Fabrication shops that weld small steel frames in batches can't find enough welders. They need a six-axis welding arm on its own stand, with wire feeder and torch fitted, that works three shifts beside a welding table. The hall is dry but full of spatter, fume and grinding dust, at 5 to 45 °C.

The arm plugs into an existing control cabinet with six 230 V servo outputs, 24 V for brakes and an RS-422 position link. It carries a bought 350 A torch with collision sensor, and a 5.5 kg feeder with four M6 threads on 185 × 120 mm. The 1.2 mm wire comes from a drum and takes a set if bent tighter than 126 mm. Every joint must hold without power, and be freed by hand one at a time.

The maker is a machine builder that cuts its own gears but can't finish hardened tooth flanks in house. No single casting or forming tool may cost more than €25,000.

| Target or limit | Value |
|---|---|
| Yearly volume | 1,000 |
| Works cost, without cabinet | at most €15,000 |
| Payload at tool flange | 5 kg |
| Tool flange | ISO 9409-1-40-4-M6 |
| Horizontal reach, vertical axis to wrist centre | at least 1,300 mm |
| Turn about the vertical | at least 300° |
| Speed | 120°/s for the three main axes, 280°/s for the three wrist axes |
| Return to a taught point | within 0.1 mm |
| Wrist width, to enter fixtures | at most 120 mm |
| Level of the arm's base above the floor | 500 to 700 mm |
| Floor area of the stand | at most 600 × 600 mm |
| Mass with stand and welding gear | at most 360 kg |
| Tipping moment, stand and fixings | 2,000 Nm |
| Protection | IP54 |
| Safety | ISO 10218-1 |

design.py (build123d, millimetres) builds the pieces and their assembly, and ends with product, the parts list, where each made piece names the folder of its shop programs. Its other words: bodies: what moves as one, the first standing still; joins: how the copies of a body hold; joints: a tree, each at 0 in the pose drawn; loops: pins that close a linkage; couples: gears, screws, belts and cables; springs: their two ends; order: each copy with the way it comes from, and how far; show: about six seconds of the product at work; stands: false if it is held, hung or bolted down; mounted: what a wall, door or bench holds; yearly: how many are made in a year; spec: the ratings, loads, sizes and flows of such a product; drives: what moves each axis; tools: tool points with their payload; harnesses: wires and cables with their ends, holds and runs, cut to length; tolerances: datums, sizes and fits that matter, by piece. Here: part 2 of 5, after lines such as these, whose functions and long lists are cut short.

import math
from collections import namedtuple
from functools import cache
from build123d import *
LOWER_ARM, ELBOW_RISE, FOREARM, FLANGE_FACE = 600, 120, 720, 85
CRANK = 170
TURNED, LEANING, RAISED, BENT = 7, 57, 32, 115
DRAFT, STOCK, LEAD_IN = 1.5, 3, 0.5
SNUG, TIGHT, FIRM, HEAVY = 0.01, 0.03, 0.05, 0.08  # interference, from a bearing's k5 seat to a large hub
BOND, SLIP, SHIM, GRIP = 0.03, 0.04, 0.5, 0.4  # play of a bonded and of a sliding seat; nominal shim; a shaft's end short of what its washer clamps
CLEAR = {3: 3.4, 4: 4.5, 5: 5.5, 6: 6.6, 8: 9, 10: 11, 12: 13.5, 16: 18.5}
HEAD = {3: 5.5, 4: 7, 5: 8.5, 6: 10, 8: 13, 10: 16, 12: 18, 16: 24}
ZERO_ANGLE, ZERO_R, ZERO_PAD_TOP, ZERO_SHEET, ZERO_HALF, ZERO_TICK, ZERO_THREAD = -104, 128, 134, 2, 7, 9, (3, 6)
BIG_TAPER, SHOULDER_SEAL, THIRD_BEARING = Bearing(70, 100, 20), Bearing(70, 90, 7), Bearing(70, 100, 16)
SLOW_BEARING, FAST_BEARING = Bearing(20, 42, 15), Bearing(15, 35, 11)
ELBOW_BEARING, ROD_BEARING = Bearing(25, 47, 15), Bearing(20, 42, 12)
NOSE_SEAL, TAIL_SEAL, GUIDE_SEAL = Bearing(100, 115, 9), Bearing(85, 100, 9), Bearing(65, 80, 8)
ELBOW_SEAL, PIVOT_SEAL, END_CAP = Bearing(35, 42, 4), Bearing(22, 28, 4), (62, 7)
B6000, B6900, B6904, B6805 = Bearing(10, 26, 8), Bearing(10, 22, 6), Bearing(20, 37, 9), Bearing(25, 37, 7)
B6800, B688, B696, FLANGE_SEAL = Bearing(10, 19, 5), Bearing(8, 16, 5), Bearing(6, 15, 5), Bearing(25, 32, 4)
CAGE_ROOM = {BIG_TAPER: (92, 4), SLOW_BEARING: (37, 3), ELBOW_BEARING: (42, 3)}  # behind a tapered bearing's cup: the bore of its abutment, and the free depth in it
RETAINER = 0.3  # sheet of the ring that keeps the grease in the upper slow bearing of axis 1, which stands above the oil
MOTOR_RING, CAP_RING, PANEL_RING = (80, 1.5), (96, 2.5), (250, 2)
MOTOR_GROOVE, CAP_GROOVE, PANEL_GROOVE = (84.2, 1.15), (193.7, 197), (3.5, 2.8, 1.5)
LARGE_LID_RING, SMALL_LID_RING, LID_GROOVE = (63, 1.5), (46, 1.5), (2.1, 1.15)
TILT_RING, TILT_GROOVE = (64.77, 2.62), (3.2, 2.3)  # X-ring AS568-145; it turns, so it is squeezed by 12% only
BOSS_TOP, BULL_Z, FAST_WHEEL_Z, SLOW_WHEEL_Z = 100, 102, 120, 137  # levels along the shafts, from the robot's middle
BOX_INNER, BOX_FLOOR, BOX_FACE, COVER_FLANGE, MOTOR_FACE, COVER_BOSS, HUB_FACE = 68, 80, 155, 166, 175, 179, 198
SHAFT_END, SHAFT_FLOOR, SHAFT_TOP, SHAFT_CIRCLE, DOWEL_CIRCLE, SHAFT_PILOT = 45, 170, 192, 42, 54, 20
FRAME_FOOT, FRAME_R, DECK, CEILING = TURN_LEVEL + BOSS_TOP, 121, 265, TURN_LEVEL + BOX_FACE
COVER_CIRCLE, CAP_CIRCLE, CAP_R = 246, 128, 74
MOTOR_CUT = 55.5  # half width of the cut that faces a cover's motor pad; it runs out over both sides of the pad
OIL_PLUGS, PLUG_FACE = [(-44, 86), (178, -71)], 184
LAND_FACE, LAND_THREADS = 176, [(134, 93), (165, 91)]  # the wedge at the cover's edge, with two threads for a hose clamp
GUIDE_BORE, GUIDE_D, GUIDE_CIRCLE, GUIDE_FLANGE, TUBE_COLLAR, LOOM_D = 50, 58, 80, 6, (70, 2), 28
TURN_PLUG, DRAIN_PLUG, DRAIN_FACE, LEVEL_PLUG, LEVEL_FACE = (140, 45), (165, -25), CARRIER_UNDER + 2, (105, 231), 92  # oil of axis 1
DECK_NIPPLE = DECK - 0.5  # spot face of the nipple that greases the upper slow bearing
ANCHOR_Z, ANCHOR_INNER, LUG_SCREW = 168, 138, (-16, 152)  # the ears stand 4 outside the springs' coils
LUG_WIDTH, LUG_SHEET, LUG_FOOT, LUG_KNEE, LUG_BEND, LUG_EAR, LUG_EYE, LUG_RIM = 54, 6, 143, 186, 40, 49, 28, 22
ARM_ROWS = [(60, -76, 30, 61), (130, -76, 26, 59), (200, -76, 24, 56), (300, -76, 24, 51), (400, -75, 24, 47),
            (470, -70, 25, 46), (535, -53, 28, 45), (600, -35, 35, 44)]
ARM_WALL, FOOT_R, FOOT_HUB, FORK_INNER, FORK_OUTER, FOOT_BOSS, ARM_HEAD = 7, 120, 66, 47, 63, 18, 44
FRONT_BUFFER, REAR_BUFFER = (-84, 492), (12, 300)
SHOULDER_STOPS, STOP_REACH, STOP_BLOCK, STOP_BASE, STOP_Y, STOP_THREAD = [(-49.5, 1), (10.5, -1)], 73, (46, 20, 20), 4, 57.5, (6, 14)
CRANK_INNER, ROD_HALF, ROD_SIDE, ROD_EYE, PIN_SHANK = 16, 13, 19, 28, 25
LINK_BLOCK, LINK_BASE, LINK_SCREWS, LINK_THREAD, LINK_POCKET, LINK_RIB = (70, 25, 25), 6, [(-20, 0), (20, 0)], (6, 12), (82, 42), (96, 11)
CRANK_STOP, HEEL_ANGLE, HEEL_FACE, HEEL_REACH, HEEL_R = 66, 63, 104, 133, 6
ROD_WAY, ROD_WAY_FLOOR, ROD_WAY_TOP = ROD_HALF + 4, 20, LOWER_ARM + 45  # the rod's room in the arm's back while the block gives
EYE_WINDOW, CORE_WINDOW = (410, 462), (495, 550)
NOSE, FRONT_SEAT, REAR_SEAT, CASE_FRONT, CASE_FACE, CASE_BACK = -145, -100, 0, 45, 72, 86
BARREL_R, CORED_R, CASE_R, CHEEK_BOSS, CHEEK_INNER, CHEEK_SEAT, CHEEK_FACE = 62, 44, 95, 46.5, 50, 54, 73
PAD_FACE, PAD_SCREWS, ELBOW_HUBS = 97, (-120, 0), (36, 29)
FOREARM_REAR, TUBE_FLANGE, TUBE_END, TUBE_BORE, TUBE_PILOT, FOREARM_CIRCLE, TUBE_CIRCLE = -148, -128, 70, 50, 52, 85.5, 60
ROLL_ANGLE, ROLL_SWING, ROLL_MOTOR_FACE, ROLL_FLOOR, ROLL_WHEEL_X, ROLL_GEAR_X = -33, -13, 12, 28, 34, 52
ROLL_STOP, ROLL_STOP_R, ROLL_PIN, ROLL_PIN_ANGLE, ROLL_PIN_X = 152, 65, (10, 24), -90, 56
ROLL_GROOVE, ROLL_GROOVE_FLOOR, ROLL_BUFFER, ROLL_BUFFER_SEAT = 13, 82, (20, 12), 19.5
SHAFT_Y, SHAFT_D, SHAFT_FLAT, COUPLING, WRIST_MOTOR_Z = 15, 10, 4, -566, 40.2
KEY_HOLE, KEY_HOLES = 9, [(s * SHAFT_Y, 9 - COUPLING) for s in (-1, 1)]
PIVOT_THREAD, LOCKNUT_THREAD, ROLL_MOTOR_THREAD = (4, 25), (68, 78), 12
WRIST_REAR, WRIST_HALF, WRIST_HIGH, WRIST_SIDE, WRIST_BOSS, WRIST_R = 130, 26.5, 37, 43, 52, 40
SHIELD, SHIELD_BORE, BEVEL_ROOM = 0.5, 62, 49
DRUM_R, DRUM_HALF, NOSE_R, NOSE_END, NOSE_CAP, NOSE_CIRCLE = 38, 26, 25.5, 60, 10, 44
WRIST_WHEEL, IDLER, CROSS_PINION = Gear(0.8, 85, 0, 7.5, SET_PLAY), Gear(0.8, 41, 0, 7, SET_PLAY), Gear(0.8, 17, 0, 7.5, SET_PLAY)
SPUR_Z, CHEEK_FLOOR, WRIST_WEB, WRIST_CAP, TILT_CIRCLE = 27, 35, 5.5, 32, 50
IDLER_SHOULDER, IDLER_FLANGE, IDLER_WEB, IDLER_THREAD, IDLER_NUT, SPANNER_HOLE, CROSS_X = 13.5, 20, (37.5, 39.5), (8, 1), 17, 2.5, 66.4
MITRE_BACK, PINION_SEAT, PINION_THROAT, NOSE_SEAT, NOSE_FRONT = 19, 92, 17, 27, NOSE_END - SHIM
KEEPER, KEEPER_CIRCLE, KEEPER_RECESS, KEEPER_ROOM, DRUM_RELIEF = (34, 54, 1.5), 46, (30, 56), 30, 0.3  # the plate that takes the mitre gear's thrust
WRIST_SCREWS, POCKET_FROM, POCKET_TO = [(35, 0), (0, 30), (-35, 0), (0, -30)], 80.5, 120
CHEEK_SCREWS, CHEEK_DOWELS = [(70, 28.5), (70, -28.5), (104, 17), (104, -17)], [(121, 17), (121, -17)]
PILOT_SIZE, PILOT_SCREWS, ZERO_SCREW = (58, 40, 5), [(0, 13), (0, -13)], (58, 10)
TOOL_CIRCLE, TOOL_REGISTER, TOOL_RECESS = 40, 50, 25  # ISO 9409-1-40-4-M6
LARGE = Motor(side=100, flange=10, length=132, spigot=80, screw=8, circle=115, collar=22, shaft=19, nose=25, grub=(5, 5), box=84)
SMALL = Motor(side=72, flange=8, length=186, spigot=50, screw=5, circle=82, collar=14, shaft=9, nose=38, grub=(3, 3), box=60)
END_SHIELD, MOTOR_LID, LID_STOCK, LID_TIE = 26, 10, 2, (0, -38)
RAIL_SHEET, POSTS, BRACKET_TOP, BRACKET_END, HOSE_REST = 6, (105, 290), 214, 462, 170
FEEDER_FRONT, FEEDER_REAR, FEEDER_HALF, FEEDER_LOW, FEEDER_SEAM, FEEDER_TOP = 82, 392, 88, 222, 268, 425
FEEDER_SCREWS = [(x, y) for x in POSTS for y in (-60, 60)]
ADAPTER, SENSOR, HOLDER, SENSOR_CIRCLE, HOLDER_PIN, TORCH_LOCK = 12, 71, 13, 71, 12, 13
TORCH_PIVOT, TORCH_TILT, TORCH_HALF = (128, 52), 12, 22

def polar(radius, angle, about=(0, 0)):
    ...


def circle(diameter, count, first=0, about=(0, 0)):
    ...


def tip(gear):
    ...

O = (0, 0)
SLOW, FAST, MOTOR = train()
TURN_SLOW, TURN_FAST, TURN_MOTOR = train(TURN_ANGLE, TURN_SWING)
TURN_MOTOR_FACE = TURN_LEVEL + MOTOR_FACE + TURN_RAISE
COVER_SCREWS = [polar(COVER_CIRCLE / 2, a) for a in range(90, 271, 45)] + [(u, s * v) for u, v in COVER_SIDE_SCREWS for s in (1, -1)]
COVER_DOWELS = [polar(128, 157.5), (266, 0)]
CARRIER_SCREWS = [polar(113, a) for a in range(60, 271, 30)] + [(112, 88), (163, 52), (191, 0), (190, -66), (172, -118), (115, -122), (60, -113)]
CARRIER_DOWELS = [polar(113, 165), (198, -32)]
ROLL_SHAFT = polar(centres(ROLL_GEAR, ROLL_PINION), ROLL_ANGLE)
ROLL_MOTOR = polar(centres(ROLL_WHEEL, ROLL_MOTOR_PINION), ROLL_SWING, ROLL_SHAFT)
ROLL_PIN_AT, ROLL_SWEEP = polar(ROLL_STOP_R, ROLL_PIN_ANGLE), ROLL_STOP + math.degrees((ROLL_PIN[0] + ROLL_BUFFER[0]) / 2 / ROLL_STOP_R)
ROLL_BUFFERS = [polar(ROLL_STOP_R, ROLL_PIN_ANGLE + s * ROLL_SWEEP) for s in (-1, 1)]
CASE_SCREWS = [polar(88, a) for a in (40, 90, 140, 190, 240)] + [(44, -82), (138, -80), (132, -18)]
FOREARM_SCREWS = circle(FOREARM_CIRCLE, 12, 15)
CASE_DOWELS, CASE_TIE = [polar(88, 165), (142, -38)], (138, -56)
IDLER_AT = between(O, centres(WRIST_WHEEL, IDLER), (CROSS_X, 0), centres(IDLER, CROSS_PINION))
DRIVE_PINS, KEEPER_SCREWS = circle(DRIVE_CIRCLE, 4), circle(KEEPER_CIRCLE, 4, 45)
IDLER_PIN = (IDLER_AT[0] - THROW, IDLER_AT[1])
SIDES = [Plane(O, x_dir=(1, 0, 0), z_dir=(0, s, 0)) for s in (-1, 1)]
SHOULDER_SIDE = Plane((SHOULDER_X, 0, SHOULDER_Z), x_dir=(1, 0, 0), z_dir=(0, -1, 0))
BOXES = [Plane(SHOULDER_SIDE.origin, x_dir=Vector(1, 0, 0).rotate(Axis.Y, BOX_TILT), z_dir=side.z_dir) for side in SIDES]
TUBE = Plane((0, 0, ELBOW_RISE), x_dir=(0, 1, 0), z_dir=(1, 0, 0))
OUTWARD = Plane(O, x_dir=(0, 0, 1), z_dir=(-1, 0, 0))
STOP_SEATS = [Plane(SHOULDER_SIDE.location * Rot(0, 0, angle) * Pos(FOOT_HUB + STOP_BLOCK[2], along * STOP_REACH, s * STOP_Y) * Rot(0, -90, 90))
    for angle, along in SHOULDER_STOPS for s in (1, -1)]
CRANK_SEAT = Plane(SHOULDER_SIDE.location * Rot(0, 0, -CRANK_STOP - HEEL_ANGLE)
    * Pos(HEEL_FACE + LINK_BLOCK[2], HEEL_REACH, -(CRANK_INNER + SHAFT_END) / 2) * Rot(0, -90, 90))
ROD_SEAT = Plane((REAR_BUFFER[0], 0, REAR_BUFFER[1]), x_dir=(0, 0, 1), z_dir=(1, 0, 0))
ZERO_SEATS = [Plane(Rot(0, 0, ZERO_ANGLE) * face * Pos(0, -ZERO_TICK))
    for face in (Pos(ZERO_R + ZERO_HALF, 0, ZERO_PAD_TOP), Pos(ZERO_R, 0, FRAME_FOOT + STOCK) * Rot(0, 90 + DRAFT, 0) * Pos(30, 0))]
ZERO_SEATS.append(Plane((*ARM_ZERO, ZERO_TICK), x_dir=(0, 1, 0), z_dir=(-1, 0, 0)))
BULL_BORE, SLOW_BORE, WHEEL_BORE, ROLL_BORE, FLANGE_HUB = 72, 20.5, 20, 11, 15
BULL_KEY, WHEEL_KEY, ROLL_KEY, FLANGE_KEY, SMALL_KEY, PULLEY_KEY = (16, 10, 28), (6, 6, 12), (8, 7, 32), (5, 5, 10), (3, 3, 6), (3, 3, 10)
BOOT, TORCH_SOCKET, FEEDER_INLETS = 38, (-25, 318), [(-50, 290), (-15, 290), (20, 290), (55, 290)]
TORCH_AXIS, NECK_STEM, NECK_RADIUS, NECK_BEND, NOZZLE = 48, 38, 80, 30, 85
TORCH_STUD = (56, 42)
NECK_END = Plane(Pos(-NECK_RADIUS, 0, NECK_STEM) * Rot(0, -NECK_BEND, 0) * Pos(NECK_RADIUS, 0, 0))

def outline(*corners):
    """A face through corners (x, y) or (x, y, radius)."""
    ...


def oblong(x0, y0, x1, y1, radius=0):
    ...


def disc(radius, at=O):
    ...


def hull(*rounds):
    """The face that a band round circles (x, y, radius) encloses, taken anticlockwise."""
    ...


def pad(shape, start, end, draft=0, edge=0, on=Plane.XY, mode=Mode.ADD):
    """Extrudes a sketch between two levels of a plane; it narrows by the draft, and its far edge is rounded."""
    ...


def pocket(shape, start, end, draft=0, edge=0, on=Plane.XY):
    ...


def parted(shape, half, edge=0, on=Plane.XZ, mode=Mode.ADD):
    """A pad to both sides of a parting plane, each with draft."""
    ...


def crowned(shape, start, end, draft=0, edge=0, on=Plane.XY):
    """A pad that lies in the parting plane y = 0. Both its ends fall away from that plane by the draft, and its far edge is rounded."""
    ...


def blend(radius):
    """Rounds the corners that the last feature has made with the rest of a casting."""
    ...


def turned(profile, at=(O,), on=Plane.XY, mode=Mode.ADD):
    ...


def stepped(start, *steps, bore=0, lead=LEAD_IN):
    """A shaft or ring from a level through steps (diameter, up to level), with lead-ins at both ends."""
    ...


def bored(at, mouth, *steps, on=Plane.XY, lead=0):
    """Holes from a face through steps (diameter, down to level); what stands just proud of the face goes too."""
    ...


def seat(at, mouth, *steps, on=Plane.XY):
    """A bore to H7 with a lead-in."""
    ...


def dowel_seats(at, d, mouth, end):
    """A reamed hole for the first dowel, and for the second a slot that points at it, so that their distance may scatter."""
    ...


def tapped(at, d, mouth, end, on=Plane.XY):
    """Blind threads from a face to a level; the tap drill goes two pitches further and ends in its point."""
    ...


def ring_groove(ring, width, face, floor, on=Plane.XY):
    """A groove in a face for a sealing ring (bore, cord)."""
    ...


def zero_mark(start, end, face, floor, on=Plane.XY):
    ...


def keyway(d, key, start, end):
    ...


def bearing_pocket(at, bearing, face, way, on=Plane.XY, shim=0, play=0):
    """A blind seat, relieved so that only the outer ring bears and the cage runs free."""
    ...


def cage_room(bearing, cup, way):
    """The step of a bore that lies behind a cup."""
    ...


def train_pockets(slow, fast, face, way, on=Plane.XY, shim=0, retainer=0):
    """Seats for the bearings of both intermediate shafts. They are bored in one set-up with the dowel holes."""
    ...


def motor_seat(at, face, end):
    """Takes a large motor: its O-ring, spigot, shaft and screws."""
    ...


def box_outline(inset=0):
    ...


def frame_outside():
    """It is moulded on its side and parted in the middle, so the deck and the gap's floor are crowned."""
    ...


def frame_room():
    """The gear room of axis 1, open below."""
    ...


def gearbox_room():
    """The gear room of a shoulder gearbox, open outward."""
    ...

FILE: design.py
@cache
def make_frame():
    with BuildPart() as part:
        add(frame_outside())
        add([frame_room(), *[box * gearbox_room() for box in BOXES]], mode=Mode.SUBTRACT)
        pocket(disc(300), FRAME_FOOT, FRAME_FOOT - 10)
        tapped(CARRIER_SCREWS, 6, FRAME_FOOT, FRAME_FOOT + 13)
        dowel_seats(CARRIER_DOWELS, 8, FRAME_FOOT, FRAME_FOOT + 11)
        for at, radius in ((TURN_SLOW, 58), (TURN_FAST, 22)):
            pocket(disc(radius, at), CEILING - STOCK - 1, CEILING)
        train_pockets(TURN_SLOW, TURN_FAST, CEILING, 1, shim=SHIM, retainer=RETAINER)
        bored([TURN_SLOW], DECK_NIPPLE + 2, (12, DECK_NIPPLE), (6, CEILING + SLOW_BEARING.width + 1))
        pocket(Pos(*TURN_MOTOR) * oblong(-53, -53, 53, 53), TURN_MOTOR_FACE, TURN_MOTOR_FACE + 2 * STOCK)
        motor_seat(TURN_MOTOR, TURN_MOTOR_FACE, DECK)
        bored([O], DECK + 10, (GUIDE_CIRCLE + 14, DECK - 1))
        bored([TURN_PLUG], DECK, (22, DECK - 1), (12, CEILING + 6), (14, CEILING - STOCK))
        bored([LEVEL_PLUG], -LEVEL_FACE - STOCK, (22, -LEVEL_FACE), (12, 18 - LEVEL_FACE), on=Plane.XZ)
        bored([O], DECK - 1, (TUBE_COLLAR[0] + 0.5, DECK - 1 - TUBE_COLLAR[1]))
        for mouth in (DECK - 1 - TUBE_COLLAR[1], CEILING - STOCK):
            seat([O], mouth, (GUIDE_SEAL.bore, CEILING + 10))
        tapped(circle(GUIDE_CIRCLE, 4, 45), 5, DECK - 1, DECK - 14)
        for face in STOP_SEATS:
            tapped([O], STOP_THREAD[0], 0, -STOP_THREAD[1], face)
        tapped(LINK_SCREWS, LINK_THREAD[0], 0, -LINK_THREAD[1], CRANK_SEAT)
        for box, s in zip(BOXES, (1, -1)):
            pocket(disc(300), BOX_FACE, BOX_FACE + 10, on=box)
            pocket(hull((0, 0, 63), (*SLOW, 32), (*FAST, 28)), BOSS_TOP, BOSS_TOP + 5, on=box)
            _, floor = cage_room(BIG_TAPER, BOSS_TOP - BIG_TAPER.width, -1)
            seat([O], BOSS_TOP, (BIG_TAPER.outside, BOSS_TOP - BIG_TAPER.width), (SHOULDER_SEAL.outside + 4, floor), on=box)
            seat([O], floor, (SHOULDER_SEAL.outside, BOX_INNER - 1), on=box)
            train_pockets(SLOW, FAST, BOSS_TOP, -1, box)
            tapped(COVER_SCREWS, 8, BOX_FACE, BOX_FACE - 18, box)
            seat(COVER_DOWELS, BOX_FACE, (8, BOX_FACE - 12), on=box)
            seat([(0, ANCHOR_Z)], s * BOX_FACE, (18, s * (ANCHOR_INNER - 1)), on=SHOULDER_SIDE)
            tapped([LUG_SCREW], 6, s * BOX_FACE, s * (BOX_FACE - 13), SHOULDER_SIDE)
    return part.part


@cache
def cover_outside():
    with BuildPart() as part:
        pad(box_outline(), BOX_FACE - STOCK, COVER_FLANGE, DRAFT, 4)
        turned([(0, 160), (133, 160), (132, COVER_FLANGE + 1), (118, 177), (82, 189), (77, 192), (76, HUB_FACE + STOCK), (0, HUB_FACE + STOCK)])
        pad(outline((60, -92, 10), (190, -56, 10), (261, -54, 14), (261, 54, 14), (190, 56, 10), (60, 92, 10)), 160, MOTOR_FACE + STOCK, 8)
        pad(hull((82, 0, 24), (*SLOW, 32)), 160, HUB_FACE - 1, 3, 3)
        for u, v in OIL_PLUGS:
            for s in (1, -1):
                pad(disc(16, (u, s * v)), 160, PLUG_FACE + STOCK, 4, 2)
                blend(2)
        for s in (1, -1):
            pad(outline(*[(112, s * 110, 4), (144, s * 58, 6), (188, s * 92, 4)][::s]), 160, LAND_FACE, 4, 1.5)
        for at in COVER_SCREWS[:7]:
            pad(disc(13.5, at), 160, COVER_BOSS, 4, 2)
        pocket(disc(BIG_TAPER.outside / 2 - STOCK), HUB_FACE + STOCK, BOX_FACE - STOCK, DRAFT)
    return part.part


@cache
def cover_room():
    with BuildPart() as part:
        hollow = Plane.XZ * outline((62, BOX_FACE - STOCK), (64, 175, 5), (86, 175, 20), (111, 167, 5), (113, BOX_FACE - STOCK))
        revolve(hollow.rotate(Axis.Z, 45), Axis.Z, 270)
    return part.part


def gearbox_cover(side):
    """One casting serves both sides; the upper and the lower boss are drilled to fill and to drain."""
    with BuildPart() as part:
        add(cover_outside())
        add(cover_room(), mode=Mode.SUBTRACT)
        pocket(disc(300), BOX_FACE, BOX_FACE - 10)
        pocket(disc(77), HUB_FACE, HUB_FACE + 10)
        pocket(oblong(MOTOR[0] - 53, -MOTOR_CUT, 290, MOTOR_CUT, 11), MOTOR_FACE, 200)
        for mouth, other in ((HUB_FACE, BOX_FACE), (BOX_FACE, HUB_FACE)):
            seat([O], mouth, (BIG_TAPER.outside, other))
        train_pockets(SLOW, FAST, BOX_FACE, 1, shim=SHIM)
        motor_seat(MOTOR, MOTOR_FACE, BOX_FACE)
        tapped(circle(CAP_CIRCLE, 3, 60), 6, HUB_FACE, HUB_FACE - 16)
        bored(COVER_SCREWS, 185, (15, COVER_FLANGE - 1), (CLEAR[8], BOX_FACE))
        tapped([(u, -side * v) for u, v in LAND_THREADS], 4, LAND_FACE, LAND_FACE - 9)
        dowel_seats(COVER_DOWELS[::-1], 8, BOX_FACE, BOX_FACE + 9)
        bored([(u, side * v) for u, v in OIL_PLUGS], 195, (22, PLUG_FACE), (12, BOX_FACE + 9), (14, BOX_FACE))
    return part.part


@cache
def make_gearbox_cover():
    return gearbox_cover(1)


@cache
def make_far_gearbox_cover():
    return gearbox_cover(-1)


@cache
def make_bearing_cap():
    """Its spigot carries an O-ring, and preloads the two tapered bearings of the output shaft through a shim."""
    spigot, hollow = (BIG_TAPER.outside - SLIP) / 2, CAGE_ROOM[BIG_TAPER][0] / 2
    with BuildPart() as part:
        turned([(0, HUB_FACE), (hollow, HUB_FACE), (hollow, SHAFT_TOP + SHIM), (spigot, SHAFT_TOP + SHIM, LEAD_IN), (spigot, CAP_GROOVE[0]),
                *[(CAP_RING[0] / 2, z) for z in CAP_GROOVE], (spigot, CAP_GROOVE[1]), (spigot, HUB_FACE), (CAP_R, HUB_FACE),
                (CAP_R, HUB_FACE + 8, 1.5), (52, HUB_FACE + 8), (49, HUB_FACE + 11), (0, HUB_FACE + 11)])
        bored(circle(CAP_CIRCLE, 3, 60), HUB_FACE + 8, (11, HUB_FACE + 3), (CLEAR[6], HUB_FACE))
    return part.part


@cache
def make_lifting_lug():
    """The same lug serves both sides, so it has two small holes."""
    knee = Pos(0, LUG_KNEE, 3 * LUG_SHEET)
    with BuildPart() as part:
        pad(outline((-LUG_WIDTH / 2, LUG_FOOT, 4), (LUG_WIDTH / 2, LUG_FOOT, 4), (LUG_WIDTH / 2, LUG_KNEE), (-LUG_WIDTH / 2, LUG_KNEE)), 0, LUG_SHEET)
        revolve(part.faces().sort_by(Axis.Y)[-1], Axis(knee.position, (1, 0, 0)), LUG_BEND)
        ear = Plane(knee * Rot(LUG_BEND, 0, 0) * Pos(0, 0, -3 * LUG_SHEET))
        pad(outline((-LUG_WIDTH / 2, 0), (LUG_WIDTH / 2, 0), (LUG_WIDTH / 2, LUG_EAR, 4), (-LUG_WIDTH / 2, LUG_EAR, 4)), 0, LUG_SHEET, on=ear)
        bored([(0, LUG_EAR - LUG_RIM)], LUG_SHEET, (LUG_EYE, 0), on=ear)
        bored([(0, ANCHOR_Z)], LUG_SHEET, (CLEAR[10], 0))
        bored([(s * LUG_SCREW[0], LUG_SCREW[1]) for s in (-1, 1)], LUG_SHEET, (CLEAR[6], 0))
    return part.part


# ---------------------------------------------------------------- Lower arm, crank and rod


def arm_body(inset=0):
    sections = []
    for z, front, rear, half in ARM_ROWS:
        front, rear, half, radius = front + inset, rear - inset, half - inset, 12 - inset
        lean = half * math.tan(math.radians(DRAFT))
        corners = (front, 0), (front + lean, -half, radius), (rear - lean, -half, radius), (rear, 0), (rear - lean, half, radius), (front + lean, half, radius)
        sections.append(Pos(0, 0, z) * outline(*corners).outer_wire())
    return Solid.make_loft(sections)


def foot_outline():
    with BuildSketch() as sketch:
        with BuildLine():
            nose = CenterArc(O, FOOT_R, 130, 113)
            heel = CenterArc(O, FOOT_HUB, 300, 80)
            Line(nose @ 1, heel @ 0)
            Polyline(heel @ 1, (22, 125), (-60, 125), nose @ 0)
        make_face()
        fillet(sketch.vertices().sort_by(Axis.Y)[0], 12)
        fillet(sketch.vertices().sort_by(Axis.Y)[-3:], 12)
    return sketch.face()


@cache
def arm_outside():
    with BuildPart() as part:
        add(arm_body())
        parted(foot_outline(), FORK_OUTER - 1, 4)
        blend(8)
        parted(disc(FOOT_HUB - 6), FORK_OUTER + STOCK)
        blend(2)
        parted(disc(37, (0, LOWER_ARM)), ARM_HEAD + STOCK)
        blend(3)
        parted(oblong(FRONT_BUFFER[0] - STOCK, FRONT_BUFFER[1] - 16, -55, FRONT_BUFFER[1] + 16, 5), 40, 3)
        blend(5)
        for side, radius, floor in zip(SIDES, (BIG_TAPER.bore / 2 + 1, THIRD_BEARING.outside / 2), (SHAFT_END + STOCK, FORK_INNER - 1)):
            pocket(disc(radius - STOCK), FORK_OUTER + STOCK, floor, 3, on=side)
    return part.part


@cache
def arm_room():
    with BuildPart() as part:
        add(arm_body(ARM_WALL))
        pad(oblong(-100, -70, 100, 70), 76, LOWER_ARM - 30, mode=Mode.INTERSECT)
        pad(disc(FOOT_R - 11), -FORK_INNER, FORK_INNER, on=Plane.XZ)
        pad(outline((-120, -130), (90, -130), (90, 215), (-40, 215, 20), (-40, -40)), -FORK_INNER, FORK_INNER, on=Plane.XZ)
        pocket(disc(44), FORK_INNER + 1, FOOT_BOSS, 3, on=Plane.XZ)
        pocket(Pos(*REAR_BUFFER) * oblong(-LINK_RIB[1], -LINK_RIB[0] / 2, 30, LINK_RIB[0] / 2, 8), -FORK_OUTER, FORK_OUTER, on=Plane.XZ)  # backs the rod's buffer
        pad(oblong(-LINK_POCKET[0] / 2, -LINK_POCKET[1] / 2, LINK_POCKET[0] / 2, LINK_POCKET[1] / 2, 9), 0, LINK_BLOCK[2], on=ROD_SEAT)
        pad(oblong(-ROD_WAY, EYE_WINDOW[0], ROD_WAY, EYE_WINDOW[1], 8), 0, 45, on=Plane.YZ)
        pad(oblong(-ROD_WAY, CORE_WINDOW[0], ROD_WAY, ROD_WAY_TOP), ROD_WAY_FLOOR, 45, on=Plane.YZ)
        pad(oblong(-32, CORE_WINDOW[0], 32, CORE_WINDOW[1], 14), 0, 45, on=Plane.YZ)  # core window
    return part.part


@cache
def make_lower_arm():
    near, far = SIDES
    with BuildPart() as part:
        add(arm_outside())
        add(arm_room(), mode=Mode.SUBTRACT)
        for s in (1, -1):
            pocket(disc(FOOT_HUB), s * FORK_OUTER, s * 70, on=near)
            pocket(disc(42, (0, LOWER_ARM)), s * ARM_HEAD, s * 50, on=near)
            seat([(0, LOWER_ARM)], s * ARM_HEAD, (ELBOW_BEARING.bore, s * (ARM_HEAD - 15)), (20, 0), on=near)
        bored([O], FORK_OUTER, (BIG_TAPER.bore + 2, SHAFT_END), on=near)
        seat([O], SHAFT_END, (SHAFT_PILOT, SHAFT_END - 5), on=near)
        bored(circle(SHAFT_CIRCLE, 6, 30), SHAFT_END, (12, FOOT_BOSS - 1), on=near)
        seat(circle(DOWEL_CIRCLE, 3), SHAFT_END, (8, SHAFT_END - 12), on=near)
        seat([O], FORK_OUTER, (THIRD_BEARING.outside + 2 * BOND, FORK_INNER - 1), on=far)
        bored([(0, FRONT_BUFFER[1])], FRONT_BUFFER[0] - STOCK, (22, FRONT_BUFFER[0]), on=Plane.YZ)
        tapped([(0, FRONT_BUFFER[1])], 6, FRONT_BUFFER[0], FRONT_BUFFER[0] + 12, Plane.YZ)
        bored(LINK_SCREWS, 0, (LINK_THREAD[0], -LINK_RIB[1]), on=ROD_SEAT)
        pocket(oblong(-ZERO_HALF - 2, ZERO_TICK - 30, ZERO_HALF + 10, ZERO_TICK + 30), 0, 2 * STOCK, on=ZERO_SEATS[2])
        tapped([O], ZERO_THREAD[0], 0, 1 - ZERO_THREAD[1], ZERO_SEATS[2])
        zero_mark((0, 50 - LOWER_ARM), (0, 64 - LOWER_ARM), ARM_HEAD + STOCK, ARM_HEAD - 0.5, far)
    return part.part


@cache
def crank_outside():
    middle = Plane.XY.offset((CRANK_INNER + SHAFT_END) / 2)
    heel = [(*polar(HEEL_REACH + s * LINK_BLOCK[0] / 2, HEEL_ANGLE - 90, polar(HEEL_FACE - HEEL_R, HEEL_ANGLE)), HEEL_R) for s in (1, -1)]
    with BuildPart() as part:
        parted(hull((0, 0, 38), (CRANK, 0, 23)), 11, 3, middle)
        for hub in (disc(41), hull((CRANK, 0, 26), *heel)):
            parted(hub, (SHAFT_END - CRANK_INNER) / 2 + STOCK, on=middle)
            blend(5)
    return part.part


@cache
def make_crank():
    with BuildPart() as part:
        add(crank_outside())
        pad(disc(250), CRANK_INNER, SHAFT_END, mode=Mode.INTERSECT)
        seat([O], SHAFT_END, (SHAFT_PILOT, SHAFT_END - 5))
        bored(circle(SHAFT_CIRCLE, 6, 30), SHAFT_END, (12, CRANK_INNER))
        seat(circle(DOWEL_CIRCLE, 3), SHAFT_END, (8, SHAFT_END - 12))
        seat([(CRANK, 0)], CRANK_INNER, (PIN_SHANK, SHAFT_END))
    return part.part


@cache
def rod_outside():
    with BuildPart() as part:
        parted(oblong(-ROD_SIDE, 0, ROD_SIDE, LOWER_ARM, 8), ROD_HALF - 1, 5, Plane.XY)
        for y in (0, LOWER_ARM):
            parted(disc(ROD_EYE, (0, y)), ROD_HALF + STOCK, on=Plane.XY)
            blend(3)
    return part.part


@cache
def make_parallel_rod():
    with BuildPart() as part:
        add(rod_outside())
        pad(disc(700), -ROD_HALF, ROD_HALF, mode=Mode.INTERSECT)
        seat([O, (0, LOWER_ARM)], ROD_HALF, (ROD_BEARING.outside + BOND, -ROD_BEARING.width / 2), (36, -ROD_HALF))
    return part.part


# ---------------------------------------------------------------- Elbow housing and forearm


def case_outline():
    return hull((0, 0, CASE_R), (ROLL_MOTOR[0] + 26, ROLL_MOTOR[1] - 23, 13), (ROLL_MOTOR[0] + 26, ROLL_MOTOR[1] + 26, 13))


def elbow_gap():
    """The room of the lower arm's head between the cheeks, seen from the side."""
    return outline((-150, 56), (-150, -80), (230, -80), (230, -37), (120, -6), (46, 19, 10), (30, 56, 20))


@cache
def elbow_outside():
    """It is moulded on its side and parted in the middle, so the faces square to axis 4 are crowned."""
    (y, z), rear = ROLL_MOTOR, CASE_FACE + STOCK + 4
    with BuildPart() as part:
        parted(outline((-128, 90, 8), (-38, -48, 45), (CRANK + 30, -36, 24), (CRANK + 30, 23, 24), (CASE_FACE - 1, 21), (CASE_FACE - 1, 90, 8)), CHEEK_FACE - 3, 4)
        for side, radius in zip(SIDES, ELBOW_HUBS):
            pad(disc(radius), 0, CHEEK_FACE + STOCK, DRAFT, on=side)
            blend(3)
        parted(disc(20, (CRANK, 0)), CHEEK_FACE + STOCK)
        crowned(disc(BARREL_R), CASE_FRONT, NOSE - STOCK - 2, on=TUBE)
        parted(oblong(PAD_SCREWS[0] - 14, ELBOW_RISE - 16, PAD_SCREWS[1] + 14, ELBOW_RISE + 18, 8), PAD_FACE + STOCK)
        blend(5)
        turned([(0, 23), (BARREL_R - 2, 23), (CASE_R - 5, CASE_FRONT - 4), (CASE_R - 1, CASE_FRONT + 2), (0, CASE_FRONT + 2)], on=TUBE)
        crowned(case_outline(), rear, CASE_FRONT - 7, edge=6, on=TUBE)
        crowned(hull((*ROLL_SHAFT, 46), (y + 26, z - 23, 12), (y + 26, z + 26, 12), (50, -4, 10)), CASE_FRONT + 5, 15, edge=4, on=TUBE)
        crowned(outline((50, z - 37), (y + 36, z - 34.5, 9), (y + 36, z + 36, 12), (50, z + 38.5)), 30, ROLL_MOTOR_FACE, on=TUBE)
        pad(Pos(y, z) * outline((-35, -34, 9), (35, -34, 9), (35, 35, 12), (-35, 35, 12)), 25, ROLL_MOTOR_FACE - STOCK, on=TUBE)
        parted(elbow_gap(), CHEEK_INNER, mode=Mode.SUBTRACT)
        parted(oblong(92, -80, 230, 50), ROD_HALF + 5, mode=Mode.SUBTRACT)
        for side in SIDES:
            pad(disc(28), CHEEK_INNER + 1, CHEEK_BOSS, 20, on=side)  # holds the inner seal clear of the bearing's cage
    return part.part


@cache
def elbow_bore():
    with BuildPart() as part:
        turned([(0, NOSE - 10), (CORED_R, NOSE - 10), (CORED_R, FRONT_SEAT + 8), (54, FRONT_SEAT + 24), (54, REAR_SEAT - 24), (CORED_R, REAR_SEAT - 8),
                (CORED_R, CASE_FACE + 10), (0, CASE_FACE + 10)], on=TUBE)
    return part.part


@cache
def case_room():
    """The gear room of axis 4, open to the rear."""
    with BuildPart() as part:
        turned([(0, ROLL_FLOOR + STOCK), (54, ROLL_FLOOR + STOCK), (82, ROLL_GEAR_X - 2), (82.6, CASE_FACE + 10), (0, CASE_FACE + 10)], on=TUBE)
        pad(hull((*ROLL_SHAFT, 38.5), (*ROLL_MOTOR, 17)), CASE_FACE + 10, ROLL_FLOOR + STOCK, 1, on=TUBE)
    return part.part


@cache
def make_elbow_housing():
    with BuildPart() as part:
        add(elbow_outside())
        add([elbow_bore(), case_room()], mode=Mode.SUBTRACT)
        pocket(disc(70), NOSE, NOSE - 10, on=TUBE)
        pocket(oblong(-100, -CASE_R - 1, 160, 100), CASE_FACE, CASE_FACE + 10, on=TUBE)
        mouth = FRONT_SEAT - BIG_TAPER.width - 1
        seat([O], NOSE, (NOSE_SEAL.outside, NOSE + 12), (104, mouth), on=TUBE)
        seat([O], mouth, (BIG_TAPER.outside, FRONT_SEAT), cage_room(BIG_TAPER, FRONT_SEAT, 1), on=TUBE)
        bored([O], ROLL_FLOOR + STOCK, (104, ROLL_FLOOR), on=TUBE)
        seat([O], ROLL_FLOOR, (BIG_TAPER.outside, REAR_SEAT), cage_room(BIG_TAPER, REAR_SEAT, -1), on=TUBE)
        bored([ROLL_SHAFT], ROLL_FLOOR + STOCK, (30, ROLL_FLOOR + 2), on=TUBE)
        bearing_pocket(ROLL_SHAFT, B6900, ROLL_FLOOR + 2, -1, TUBE)
        tapped(CASE_SCREWS, 5, CASE_FACE, CASE_FACE - 14, TUBE)
        seat(CASE_DOWELS, CASE_FACE, (5, CASE_FACE - 10), on=TUBE)
        pocket(Pos(*ROLL_MOTOR) * oblong(-37, -38, 38, 38), ROLL_MOTOR_FACE, ROLL_MOTOR_FACE - 2 * STOCK, on=TUBE)
        seat([ROLL_MOTOR], ROLL_MOTOR_FACE, (SMALL.spigot, ROLL_MOTOR_FACE + 4), (22, ROLL_FLOOR + 5), on=TUBE)
        tapped(circle(SMALL.circle, 4, 45, ROLL_MOTOR), SMALL.screw, ROLL_MOTOR_FACE, ROLL_MOTOR_FACE + ROLL_MOTOR_THREAD, TUBE)
        for s, hub in zip((1, -1), ELBOW_HUBS):
            for radius, at in ((hub + 1, O), (21, (CRANK, 0))):
                pocket(disc(radius, at), s * CHEEK_FACE, s * (CHEEK_FACE + STOCK), on=Plane.XZ)
            seat([O], s * CHEEK_FACE, (ELBOW_BEARING.outside, s * CHEEK_SEAT), on=Plane.XZ)
            seat([O], s * CHEEK_SEAT, (ELBOW_SEAL.outside, s * (CHEEK_BOSS - 1)), on=Plane.XZ)
            seat([(CRANK, 0)], s * CHEEK_FACE, (PIN_SHANK, 0), on=Plane.XZ)
            pocket(oblong(PAD_SCREWS[0] - 16, ELBOW_RISE - 16, PAD_SCREWS[1] + 16, ELBOW_RISE + 20), s * PAD_FACE, s * (PAD_FACE + 5), on=Plane.XZ)
            tapped([(x, ELBOW_RISE) for x in PAD_SCREWS], 8, s * PAD_FACE, s * (PAD_FACE - 18), Plane.XZ)
        zero_mark((0, 34), (0, 46), CHEEK_FACE, CHEEK_FACE - 4, SIDES[1])
        zero_mark((0, BARREL_R - 0.5), (0, BARREL_R + 2), NOSE, NOSE + 4, TUBE)
    return part.part

@cache
def case_cover_outside():
    with BuildPart() as part:
        pad(case_outline(), CASE_FACE - STOCK, CASE_BACK + STOCK, DRAFT)
        pocket(disc(42), CASE_BACK + STOCK, CASE_FACE - STOCK, DRAFT)
    return part.part


@cache
def make_gear_case_cover():
    with BuildPart() as part:
        add(case_cover_outside())
        pad(disc(200), CASE_FACE, CASE_BACK, mode=Mode.INTERSECT)
        seat([O], CASE_BACK, (TAIL_SEAL.outside, CASE_BACK - TAIL_SEAL.width), (90, CASE_FACE))
        bearing_pocket(ROLL_SHAFT, B6900, CASE_FACE, 1)
        bored(CASE_SCREWS, CASE_BACK, (9.5, CASE_BACK - 5.5), (CLEAR[5], CASE_FACE))
        dowel_seats(CASE_DOWELS[::-1], 5, CASE_FACE, CASE_FACE + 7)
        bored([CASE_TIE], CASE_BACK, (5, CASE_FACE))
        with BuildSketch(Plane.XY.offset(CASE_FACE)):
            with BuildLine():
                track = CenterArc(O, ROLL_STOP_R, ROLL_PIN_ANGLE - ROLL_SWEEP, 2 * ROLL_SWEEP)
            SlotArc(track, ROLL_GROOVE)
        extrude(amount=ROLL_GROOVE_FLOOR - CASE_FACE, mode=Mode.SUBTRACT)
        bored(ROLL_BUFFERS, CASE_FACE, (ROLL_BUFFER_SEAT, ROLL_GROOVE_FLOOR))
    return part.part


def forearm_body(inset=0):
    rows = [(WRIST_REAR - FOREARM - STOCK, WRIST_SIDE, WRIST_HIGH, 10), (-480, 43, 40, 20), (-330, 45, 44, 27), (-160, 47, 47, 32)]
    sections = []
    for x, half, high, radius in rows:
        half, high, radius = half - inset, high - inset, radius - inset
        low = high - half * math.tan(math.radians(DRAFT))
        corners = (0, high), (-half, low, radius), (-half, -low, radius), (0, -high), (half, -low, radius), (half, low, radius)
        sections.append(Pos(0, 0, x) * outline(*corners).outer_wire())
    return Solid.make_loft(sections)


@cache
def forearm_outside():
    with BuildPart() as part:
        add(forearm_body())
        turned([(0, -172), (40, -172), (58, -167), (BARREL_R - 1, -163), (BARREL_R - 1, FOREARM_REAR + STOCK), (0, FOREARM_REAR + STOCK)])
        blend(5)
    return part.part


def pilot_outline(inset=0):
    return oblong(inset - PILOT_SIZE[0] / 2, inset - PILOT_SIZE[1] / 2, PILOT_SIZE[0] / 2 - inset, PILOT_SIZE[1] / 2 - inset, 14 - inset)


@cache
def forearm_room():
    with BuildPart() as part:
        add(forearm_body(6))
        pad(disc(70), WRIST_REAR - FOREARM + 20, -178, mode=Mode.INTERSECT)
        pad(pilot_outline(2), WRIST_REAR - FOREARM - STOCK, -500)
        pad(disc(TUBE_CIRCLE / 2 - STOCK), -200, FOREARM_REAR + STOCK)
    return part.part


@cache
def make_forearm():
    front = WRIST_REAR - FOREARM
    with BuildPart() as part:
        add(forearm_outside())
        add(forearm_room(), mode=Mode.SUBTRACT)
        pad(disc(80), front, FOREARM_REAR, mode=Mode.INTERSECT)
        pocket(pilot_outline(), front, front + PILOT_SIZE[2] + 1)
        tapped(WRIST_SCREWS, 6, front, front + 13)
        bored(KEY_HOLES, WRIST_HIGH, (KEY_HOLE, 0), on=SIDES[1])  # a key reaches the couplings, so that the wrist comes off alone
        seat([O], FOREARM_REAR, (TUBE_CIRCLE, -180))
        tapped(FOREARM_SCREWS, 5, FOREARM_REAR, FOREARM_REAR - 13)
        zero_mark((0, BARREL_R - 1.5), (0, BARREL_R + 2), FOREARM_REAR, FOREARM_REAR - 4)
    return part.part


# ---------------------------------------------------------------- Wrist


def wrist_pocket(inner):
    """The pocket that a wrist screw lies in."""
    return oblong(POCKET_FROM + inner, -8, POCKET_TO, 8, 2.5)


@cache
def make_wrist_body():
    back, half = math.radians(180 - BENT), WRIST_HALF - SHIELD
    relief = [((NOSE_R + 0.8 + z * math.cos(back)) / math.sin(back), z) for z in (0, WRIST_HIGH)]
    with BuildPart() as part:
        pad(outline(relief[0], (relief[1][0], -WRIST_HIGH), (WRIST_REAR, -WRIST_HIGH), (WRIST_REAR, WRIST_HIGH), relief[1]), -half, half)
        pocket(disc(DRUM_R + 0.8), -half, half)
        for s in (1, -1):
            bored([(CROSS_X, 0)], s * half, (BEVEL_ROOM, s * WRIST_WEB))
            seat([(CROSS_X, 0)], s * WRIST_WEB, (B696.outside, s * (WRIST_WEB - B696.width)), (11, 0))
            seat([(0, s * SHAFT_Y)], WRIST_REAR, (B6800.outside, PINION_SEAT), (PINION_THROAT, PINION_SEAT - 8), on=Plane.YZ)
            pocket(wrist_pocket(5.5), s * WRIST_HIGH, s * 24.5, on=Plane.XZ)
        bored(CHEEK_SCREWS, half, (CLEAR[4], -half))
        seat(CHEEK_DOWELS, half, (5, -half))
        bored([(z, y) for y, z in WRIST_SCREWS if z], WRIST_REAR, (CLEAR[6], POCKET_TO - 1), on=Plane.YZ)
        tapped([(z, y) for y, z in PILOT_SCREWS], 4, WRIST_REAR, WRIST_REAR - 9, Plane.YZ)
        tapped([ZERO_SCREW], ZERO_THREAD[0], WRIST_HIGH, WRIST_HIGH - ZERO_THREAD[1], Plane.XZ)
    return part.part


@cache
def make_wrist_shield():
    """Hard strip that shuts a cheek's gear room; the X-ring in the tilt body runs on it"""
    with BuildPart() as part:
        for shape in (disc(WRIST_R), oblong(0, -WRIST_HIGH, WRIST_REAR, WRIST_HIGH)):
            pad(shape, WRIST_HALF - SHIELD, WRIST_HALF)
        for at, d in (([O], SHIELD_BORE), ([(CROSS_X, 0)], BEVEL_ROOM), (CHEEK_SCREWS, CLEAR[4]), (CHEEK_DOWELS, 5.2)):
            bored(at, WRIST_HALF, (d, 0))
    return part.part


@cache
def cheek_outside():
    with BuildPart() as part:
        pad(oblong(0, -WRIST_HIGH, WRIST_REAR + 1, WRIST_HIGH), WRIST_HALF - 1, WRIST_SIDE)
        fillet(part.edges().filter_by(Axis.X).group_by(Axis.Z)[-1], 9)
        pad(disc(WRIST_R + 0.5), WRIST_HALF - 1, WRIST_BOSS, 4, 3)
        blend(5)
    return part.part


def wrist_cheek(near):
    with BuildPart() as part:
        add(cheek_outside())
        pad(oblong(-50, -50, WRIST_REAR, 50), WRIST_HALF, WRIST_BOSS + 1, mode=Mode.INTERSECT)
        for at, radius in ((O, tip(WRIST_WHEEL) + 1.2), (IDLER_AT, tip(IDLER) + 1.2), ((CROSS_X, 0), B6900.outside / 2 + 1.5)):
            pocket(disc(radius, at), WRIST_HALF, CHEEK_FLOOR)
        seat([O], CHEEK_FLOOR, (B6904.outside, CHEEK_FLOOR + B6904.width), (WRIST_CAP, WRIST_BOSS))
        seat([(CROSS_X, 0)], CHEEK_FLOOR, (B6900.outside, CHEEK_FLOOR + B6900.width), (17, CHEEK_FLOOR + B6900.width + 0.5))
        seat([IDLER_PIN], CHEEK_FLOOR, (IDLER_FLANGE, IDLER_WEB[0]), (IDLER_THREAD[0] + 0.4, IDLER_WEB[1]))
        bored([IDLER_PIN], WRIST_SIDE, (IDLER_NUT + 0.5, IDLER_WEB[1]))
        pocket(wrist_pocket(0), WRIST_SIDE, 29.5)
        bored([(0, WRIST_SCREWS[0][0])], WRIST_REAR, (CLEAR[6], POCKET_TO - 1), on=Plane.YZ)
        seat(CHEEK_DOWELS, WRIST_HALF, (5, WRIST_HALF + 8))
        if near:
            tapped(CHEEK_SCREWS, 4, WRIST_HALF, WRIST_HALF + 9)
        else:
            bored(CHEEK_SCREWS, WRIST_SIDE, (7.5, WRIST_SIDE - 6), (CLEAR[4], WRIST_HALF))
            zero_mark((0, WRIST_R + 0.5), (0, WRIST_R + 2), WRIST_HALF, WRIST_HALF + 4)
    return part.part


@cache
def make_near_cheek():
    return wrist_cheek(True)


@cache
def make_far_cheek():
    return wrist_cheek(False)


@cache
def make_wrist_cap():
    with BuildPart() as part:
        stepped(WRIST_BOSS - 6, (WRIST_CAP + HEAVY, WRIST_BOSS))
        bored([O], WRIST_BOSS, (8, WRIST_BOSS - 6))  # grease port
    return part.part


@cache
def tilt_outside():
    with BuildPart() as part:
        pad(disc(DRUM_R), DRUM_RELIEF - DRUM_HALF - 1, DRUM_HALF + 1, on=Plane.XZ)
        pad(disc(NOSE_R), 0, NOSE_END + 1, on=OUTWARD)
    return part.part


@cache
def make_tilt_body():
    near, far = SIDES
    with BuildPart() as part:
        add(tilt_outside())
        pad(oblong(-NOSE_END, -DRUM_HALF, 50, DRUM_HALF), -50, 50, mode=Mode.INTERSECT)
        pocket(disc(DRUM_R + 1) - disc(SHIELD_BORE / 2 - 0.5), DRUM_HALF, DRUM_HALF - DRUM_RELIEF, on=near)
        pocket(disc(DRUM_R + 1), DRUM_HALF, DRUM_HALF - DRUM_RELIEF, on=far)  # the twist bearing stands proud, so that its keeper clamps it
        for side, face, floor in zip(SIDES, (DRUM_HALF, DRUM_HALF - DRUM_RELIEF), (MITRE_BACK - DRUM_RELIEF, MITRE_BACK)):
            seat([O], face, (B6805.outside, floor), (34, 0), on=side)  # the tilt wheel bears on its flange alone, and its spigot ends clear of the floor
            ring_groove(TILT_RING, TILT_GROOVE[0], DRUM_HALF, DRUM_HALF - TILT_GROOVE[1], side)
        tapped(KEEPER_SCREWS, 3, DRUM_HALF - DRUM_RELIEF, DRUM_HALF - 8, far)
        zero_mark((0, DRUM_R + 0.3), (0, DRUM_R + 2), DRUM_HALF, DRUM_HALF - 4, far)
        seat([O], NOSE_END, (B6904.outside, NOSE_SEAT), (33, 0), on=OUTWARD)
        tapped(circle(TILT_CIRCLE, 4, 45), 4, DRUM_HALF, DRUM_HALF - 9, near)
        seat([(TILT_CIRCLE / 2, 0)], DRUM_HALF, (5, DRUM_HALF - 8), on=near)
        tapped(circle(NOSE_CIRCLE, 6, 30), 3, NOSE_END, NOSE_END - 8, OUTWARD)
    return part.part


@cache
def make_nose_cap():
    end = NOSE_END + NOSE_CAP
    with BuildPart() as part:
        stepped(NOSE_END, (56, end), bore=FLANGE_SEAL.outside)
        bored(circle(NOSE_CIRCLE, 6, 30), end, (6.2, end - 4), (CLEAR[3], NOSE_END))
        zero_mark((27.5, 0), (30, 0), end, end - 4)
    return part.part


@cache
def make_tool_flange():
    """ISO 9409-1-40-4-M6: register 50 h8, recess 25 H8, pin hole 6 H7."""
    back, hub = NOSE_END + NOSE_CAP + 1, FLANGE_SEAL.bore / 2
    with BuildPart() as part:
        turned([(FLANGE_HUB / 2, NOSE_FRONT, LEAD_IN), (hub, NOSE_FRONT, LEAD_IN), (hub, back), (TOOL_REGISTER / 2, back, LEAD_IN), (TOOL_REGISTER / 2, FLANGE_FACE, LEAD_IN),
                (TOOL_RECESS / 2, FLANGE_FACE, LEAD_IN), (TOOL_RECESS / 2, FLANGE_FACE - 6), (10, FLANGE_FACE - 6), (10, back + 3), (FLANGE_HUB / 2, back + 3)])
        keyway(FLANGE_HUB, FLANGE_KEY, NOSE_FRONT, back + 3)
        bored(circle(TOOL_CIRCLE, 4, 45), FLANGE_FACE, (6, back))
        seat([(TOOL_CIRCLE / 2, 0)], FLANGE_FACE, (6, FLANGE_FACE - 8))
        zero_mark((TOOL_REGISTER / 2, 0), (TOOL_REGISTER / 2 + 2, 0), back, back + 4)
    return part.part


# ---------------------------------------------------------------- Servo motors


def octagon(across, radius=4):
    return outline(*[(*polar(across / 2 / math.cos(math.pi / 8), 22.5 + 45 * k), radius) for k in range(8)])


def motor_end(motor):
    """The end shield with its connection box."""
    half = motor.side / 2
    cut = half * math.tan(math.pi / 8)
    box = [(motor.box, half - 4, 16)] if motor is LARGE else [(cut - 4, half, 20), (half - 6, cut + 6, 6), (motor.box, cut + 6, 8)]
    side = [(-half, cut, half / 2), (-cut, half, half / 2), *box]
    return outline(*[(x, -y, r) for x, y, r in side], *side[::-1])


def lid_screws(motor):
    reach = motor.side / 2 - 7
    return [polar(reach, 120), polar(reach, -120), *[(motor.box - 10, s * (reach - 16)) for s in (-1, 1)]]


def motor_sockets(motor):
    """Resolver, and power with brake: M12 sockets under the connection box."""
    return [(motor.box - 11, y) for y in (-10.5, 10.5)][:: 1 if motor is LARGE else -1]


@cache
def make_motor(motor):
    """Housing and stator. The flange face is z = 0, and the shaft points down."""
    half, shield = motor.side / 2, motor.length - END_SHIELD
    with BuildPart() as part:
        stepped(-3, (motor.spigot, 1))
        pad(oblong(-half, -half, half, half, motor.screw), 0, motor.flange)
        pad(octagon(motor.side - 2, 14 if motor is LARGE else 4), motor.flange, shield)
        if motor is SMALL:
            add([Rot(0, 0, a) * Solid.make_box(4, 4, shield - 36, Plane((half - 4, y - 2, 20))) for a in range(0, 360, 45) for y in (-6, 6)], mode=Mode.SUBTRACT)
        else:
            pad(oblong(-13, 62, 13, 100, 2), half - 2, half - 0.5, on=Plane(Rot(0, 0, 135) * Plane.YZ.location))  # rating plate
        pad(motor_end(motor), shield, motor.length)
        bored([O], motor.length, (0.6 * motor.side, shield - 28), (0.5 * motor.side, motor.flange + 4), (motor.collar + 0.1, -3))
        bored(circle(motor.circle, 4, 45), motor.length, (HEAD[motor.screw] + 0.5, motor.flange), (motor.screw + 1, 0))
        turned([(0, shield - 4), (8, shield - 4), (8, shield), (0, shield)], motor_sockets(motor))
        bored(lid_screws(motor), motor.length, (4, motor.length - 10))
    return part.part


def lid_outside(motor):
    with BuildPart() as part:
        pad(motor_end(motor), -LID_STOCK, MOTOR_LID, 3, 3)
        pad(disc(0.22 * motor.side), 0, MOTOR_LID + 7, 5, 2)
        blend(3)
    return part.part


def motor_lid(motor, ring):
    with BuildPart() as part:
        add(lid_outside(motor))
        pocket(disc(120), 0, -5)
        bored([O], 0, (0.6 * motor.side, 3))
        ring_groove(ring, LID_GROOVE[0], 0, LID_GROOVE[1])
        if motor is SMALL:  # the thread for a cable bracket is blind, or lies outside the O-ring
            tapped([O], 5, MOTOR_LID + 7, MOTOR_LID - 1.5)
        else:
            bored([LID_TIE], MOTOR_LID, (5, 0))
        bored(lid_screws(motor), MOTOR_LID, (7.5, MOTOR_LID - 4), (CLEAR[4], 0))
    return part.part


@cache
def make_large_motor_lid():
    return motor_lid(LARGE, LARGE_LID_RING)


@cache
def make_small_motor_lid():
    return motor_lid(SMALL, SMALL_LID_RING)


# ---------------------------------------------------------------- Welding gear


def bracket_side(near):
    """The far side arches over the gear case of axis 4"""
    low, high, (front, rear) = ELBOW_RISE - 16, ELBOW_RISE + 16, POSTS
    arch, over = ([], [(front, high, 4)]) if near else ([(13, low, 3), (13, 122, 4), (32, 158, 8), (94, 158, 8), (108, low, 4)],
        [(front - 14, 188, 4), (16, 186, 8), (-16, high, 8)])
    with BuildPart() as part:
        pad(outline((PAD_SCREWS[0] - 12, low, 3), *arch, (rear + 32, low, 3), (rear + 14, BRACKET_TOP - 18, 4),
            (BRACKET_END, BRACKET_TOP - 34), (BRACKET_END, BRACKET_TOP - 22),
                    (rear + 12, BRACKET_TOP - 6), (rear + 12, BRACKET_TOP), (rear - 14, BRACKET_TOP), (rear - 14, BRACKET_TOP - 6), (front + 12, BRACKET_TOP - 6),
                    (front + 12, BRACKET_TOP), (front - 14, BRACKET_TOP), *over, (PAD_SCREWS[0] - 12, high, 3)), 0, RAIL_SHEET)
        pocket(outline((front + 25, high, 4), (rear, high, 4), (rear - 11, BRACKET_TOP - 18, 4), (front + 14, BRACKET_TOP - 18, 4)), 0, RAIL_SHEET)
        bored([(x, ELBOW_RISE) for x in PAD_SCREWS], RAIL_SHEET, (CLEAR[8], 0))
    return part.part


@cache
def make_near_bracket():
    return bracket_side(True)


@cache
def make_far_bracket():
    return bracket_side(False)


@cache
def make_bracket_bar():
    with BuildPart() as part:
        pad(oblong(-12, -PAD_FACE, 12, PAD_FACE), -RAIL_SHEET, 0)
        bored([(0, y) for _, y in FEEDER_SCREWS[:2]], 0, (CLEAR[6], -RAIL_SHEET))
    return part.part


@cache
def make_hose_rest():
    with BuildPart() as part:
        pad(oblong(-PAD_FACE - 12, -26, PAD_FACE + 12, 26, 4), 0, RAIL_SHEET)
        bored([(y, 0) for y in (-70, 70)], RAIL_SHEET, (9, 0))
    return part.part


@cache
def make_wire_feeder():
    with BuildPart() as part:
        pad(outline((FEEDER_FRONT, FEEDER_LOW, 16), (FEEDER_REAR, FEEDER_LOW, 30), (FEEDER_REAR, FEEDER_TOP - 5, 70), (FEEDER_FRONT, FEEDER_TOP - 5, 45)),
            -FEEDER_HALF + 8, FEEDER_HALF - 8, on=Plane.XZ)
        fillet(part.edges().filter_by(Axis.Y, reverse=True), 10)
        pocket(oblong(0, -100, 420, 100) - oblong(FEEDER_FRONT + 1.5, 9.5 - FEEDER_HALF, FEEDER_REAR - 1.5, FEEDER_HALF - 9.5, 8.5), FEEDER_SEAM, FEEDER_SEAM + 1.5)
        door = outline((FEEDER_FRONT + 45, 275, 50), (FEEDER_REAR - 35, 275, 45), (FEEDER_REAR, 375, 25), (FEEDER_REAR - 45, FEEDER_TOP, 40),
            (FEEDER_FRONT + 12, FEEDER_TOP, 40))
        for s in (1, -1):
            pad(door, s * 40, s * (FEEDER_HALF + 4), 3, 8, Plane.XZ)
            for x in (195, 235, 275):
                pocket(hull((x, 292, 3), (x, 408, 3)), s * (FEEDER_HALF + 1), s * (FEEDER_HALF + 5), on=Plane.XZ)
            grip = outline((322, 260), (FEEDER_REAR + 10, 260), (FEEDER_REAR + 10, 368), (369, 368, 8), (354, 341, 20), (345, 311, 20), (322, 291, 8))
            pocket(grip, s * (FEEDER_HALF - 1), s * (FEEDER_HALF + 5), on=Plane.XZ)  # finger recess of the door
        turned([(0, FEEDER_FRONT - BOOT), (19.5, FEEDER_FRONT - BOOT), (20, FEEDER_FRONT - 70), (22, FEEDER_FRONT - 70),
            (22.5, FEEDER_FRONT - 25), (26, FEEDER_FRONT - 25, 2), (26, FEEDER_FRONT + 5), (0, FEEDER_FRONT + 5)], [TORCH_SOCKET], Plane.YZ)
        for start, end, radius in ((-66, 66, 4), (-74, -58, 6), (58, 74, 6)):
            pad(disc(radius, (FEEDER_FRONT + 12, FEEDER_TOP - 19)), start, end, on=Plane.XZ)  # hinge of the hood
        for at in FEEDER_INLETS:
            pad(disc(10, at), FEEDER_REAR - 5, FEEDER_REAR + 12, on=Plane.YZ)
        bored(FEEDER_SCREWS, FEEDER_LOW, (6, FEEDER_LOW + 14))
    return part.part


@cache
def make_sensor_adapter():
    with BuildPart() as part:
        stepped(-4, (TOOL_RECESS - 0.1, 0), (82, ADAPTER))
        bored(circle(TOOL_CIRCLE, 4, 45), ADAPTER, (11, ADAPTER - 7.5), (CLEAR[6], 0))
        bored(circle(SENSOR_CIRCLE, 4), ADAPTER, (4, 0))
        seat([(TOOL_CIRCLE / 2, 0)], ADAPTER, (6, 0))
    return part.part


@cache
def make_collision_sensor():
    with BuildPart() as part:
        stepped(0, (80, 4), (62, SENSOR - 15), (50, SENSOR - 8), (36, SENSOR), lead=1)
        for z in (12, SENSOR - 20):
            turned([(30, z), (32, z), (32, z + 1), (30, z + 1)], mode=Mode.SUBTRACT)  # seams of its case
        pad(Rot(0, 0, 225) * oblong(28, -8, 37, 8, 2), 4, SENSOR - 13, edge=1)  # cover of its switch
        bored(circle(SENSOR_CIRCLE, 4), 4, (CLEAR[4], 0))
        bored([O], SENSOR, (10, SENSOR - 16))
        bored([(HOLDER_PIN, 0)], SENSOR, (5, SENSOR - 6))
    return part.part


@cache
def make_torch_holder():
    reach, offset = TORCH_PIVOT[0] - ADAPTER - SENSOR, TORCH_PIVOT[1]
    with BuildPart() as part:
        pad(outline((-14, -TORCH_HALF, 12), (offset + 12, -TORCH_HALF), (offset + 12, 16, 4), (-14, 16, 12)), 0, HOLDER)
        pad(outline((offset - 22, 0), (offset + 12, 0), (offset + 12, HOLDER + 3, 10), (offset + 22, reach - 12, 20),
            (offset + 22, reach + 22, 21), (offset - 22, reach + 22, 21)), TORCH_HALF, TORCH_HALF + 10, on=Plane.XZ)
        bored([O], HOLDER, (CLEAR[10], 0))
        seat([(HOLDER_PIN, 0)], 0, (5, HOLDER))
        bored([(offset, reach)], TORCH_HALF + 10, (CLEAR[8], TORCH_HALF), on=Plane.XZ)
        bored([(offset, reach + TORCH_LOCK)], TORCH_HALF + 10, (CLEAR[4], TORCH_HALF), on=Plane.XZ)
    return part.part


@cache
def make_torch_body():
    """Its pivot is the origin; z runs along the torch toward the arc."""
    with BuildPart() as part:
        pad(outline((-9, -12, 8), (26, -30, 8), (68, -34, 8), (80, -14, 8), (78, 44, 8), (68, 54, 8), (68, 84, 8), (24, 84, 8), (18, 22, 8), (-9, 20, 8)),
            -TORCH_HALF, TORCH_HALF, on=Plane.XZ)
        fillet(part.edges().filter_by(Axis.Y, reverse=True), 6)
        turned([(0, -BOOT), (19.5, -BOOT), (20, -72), (21.5, -72), (21.5, -36), (16, -25), (0, -25)], [(TORCH_AXIS, 0)])
        bored([O], TORCH_HALF, (8, TORCH_HALF - 14), on=Plane.XZ)
        bored([polar(TORCH_LOCK, 90 - TORCH_TILT)], TORCH_HALF, (4, TORCH_HALF - 9), on=Plane.XZ)
        bored([TORCH_STUD], TORCH_HALF, (12, TORCH_HALF - 2), on=Plane.XZ)
        pad(disc(4.5, TORCH_STUD), TORCH_HALF - 2, TORCH_HALF + 0.5, edge=1, on=Plane.XZ)  # head of the screw that holds its two shells
        pocket(hexagon(3), TORCH_HALF + 0.5, TORCH_HALF - 1.5, on=Plane.XZ.shift_origin((TORCH_STUD[0], 0, TORCH_STUD[1])))
        pocket(oblong(0, -30, 90, 30) - oblong(23, 1 - TORCH_HALF, 67, TORCH_HALF - 1, 6), 62, 63)  # seam of the nose piece
        for z in (-8, 10, 28):
            pad(oblong(-12, z - 4, 12, z + 4, 3), 74, 83, edge=1.5, on=Plane.YZ)  # ribs on its back
        pad(disc(3, (0, -55)), 20, 23, edge=1, on=Plane(Pos(TORCH_AXIS, 0) * Rot(0, 0, -35) * Plane.YZ.location))  # screw of the boot
        bored([(TORCH_AXIS, 0)], 84, (16, 64))
    return part.part


@cache
def make_torch_neck():
    with BuildPart() as part:
        with BuildLine(Plane.XZ) as way:
            stem = Line((0, -20), (0, NECK_STEM))
            JernArc(stem @ 1, stem % 1, NECK_RADIUS, NECK_BEND)
        sweep(Pos(0, 0, -20) * disc(8), way.line)
        pad(outline(*circle(22, 6)), 0, 20)
        turned([(0, -1), (8.5, -1), (11, 4), (11, NOZZLE - 25), (8, NOZZLE), (6.5, NOZZLE), (8, NOZZLE - 20), (3, NOZZLE - 20), (2, NOZZLE), (0, NOZZLE)], on=NECK_END)
    return part.part
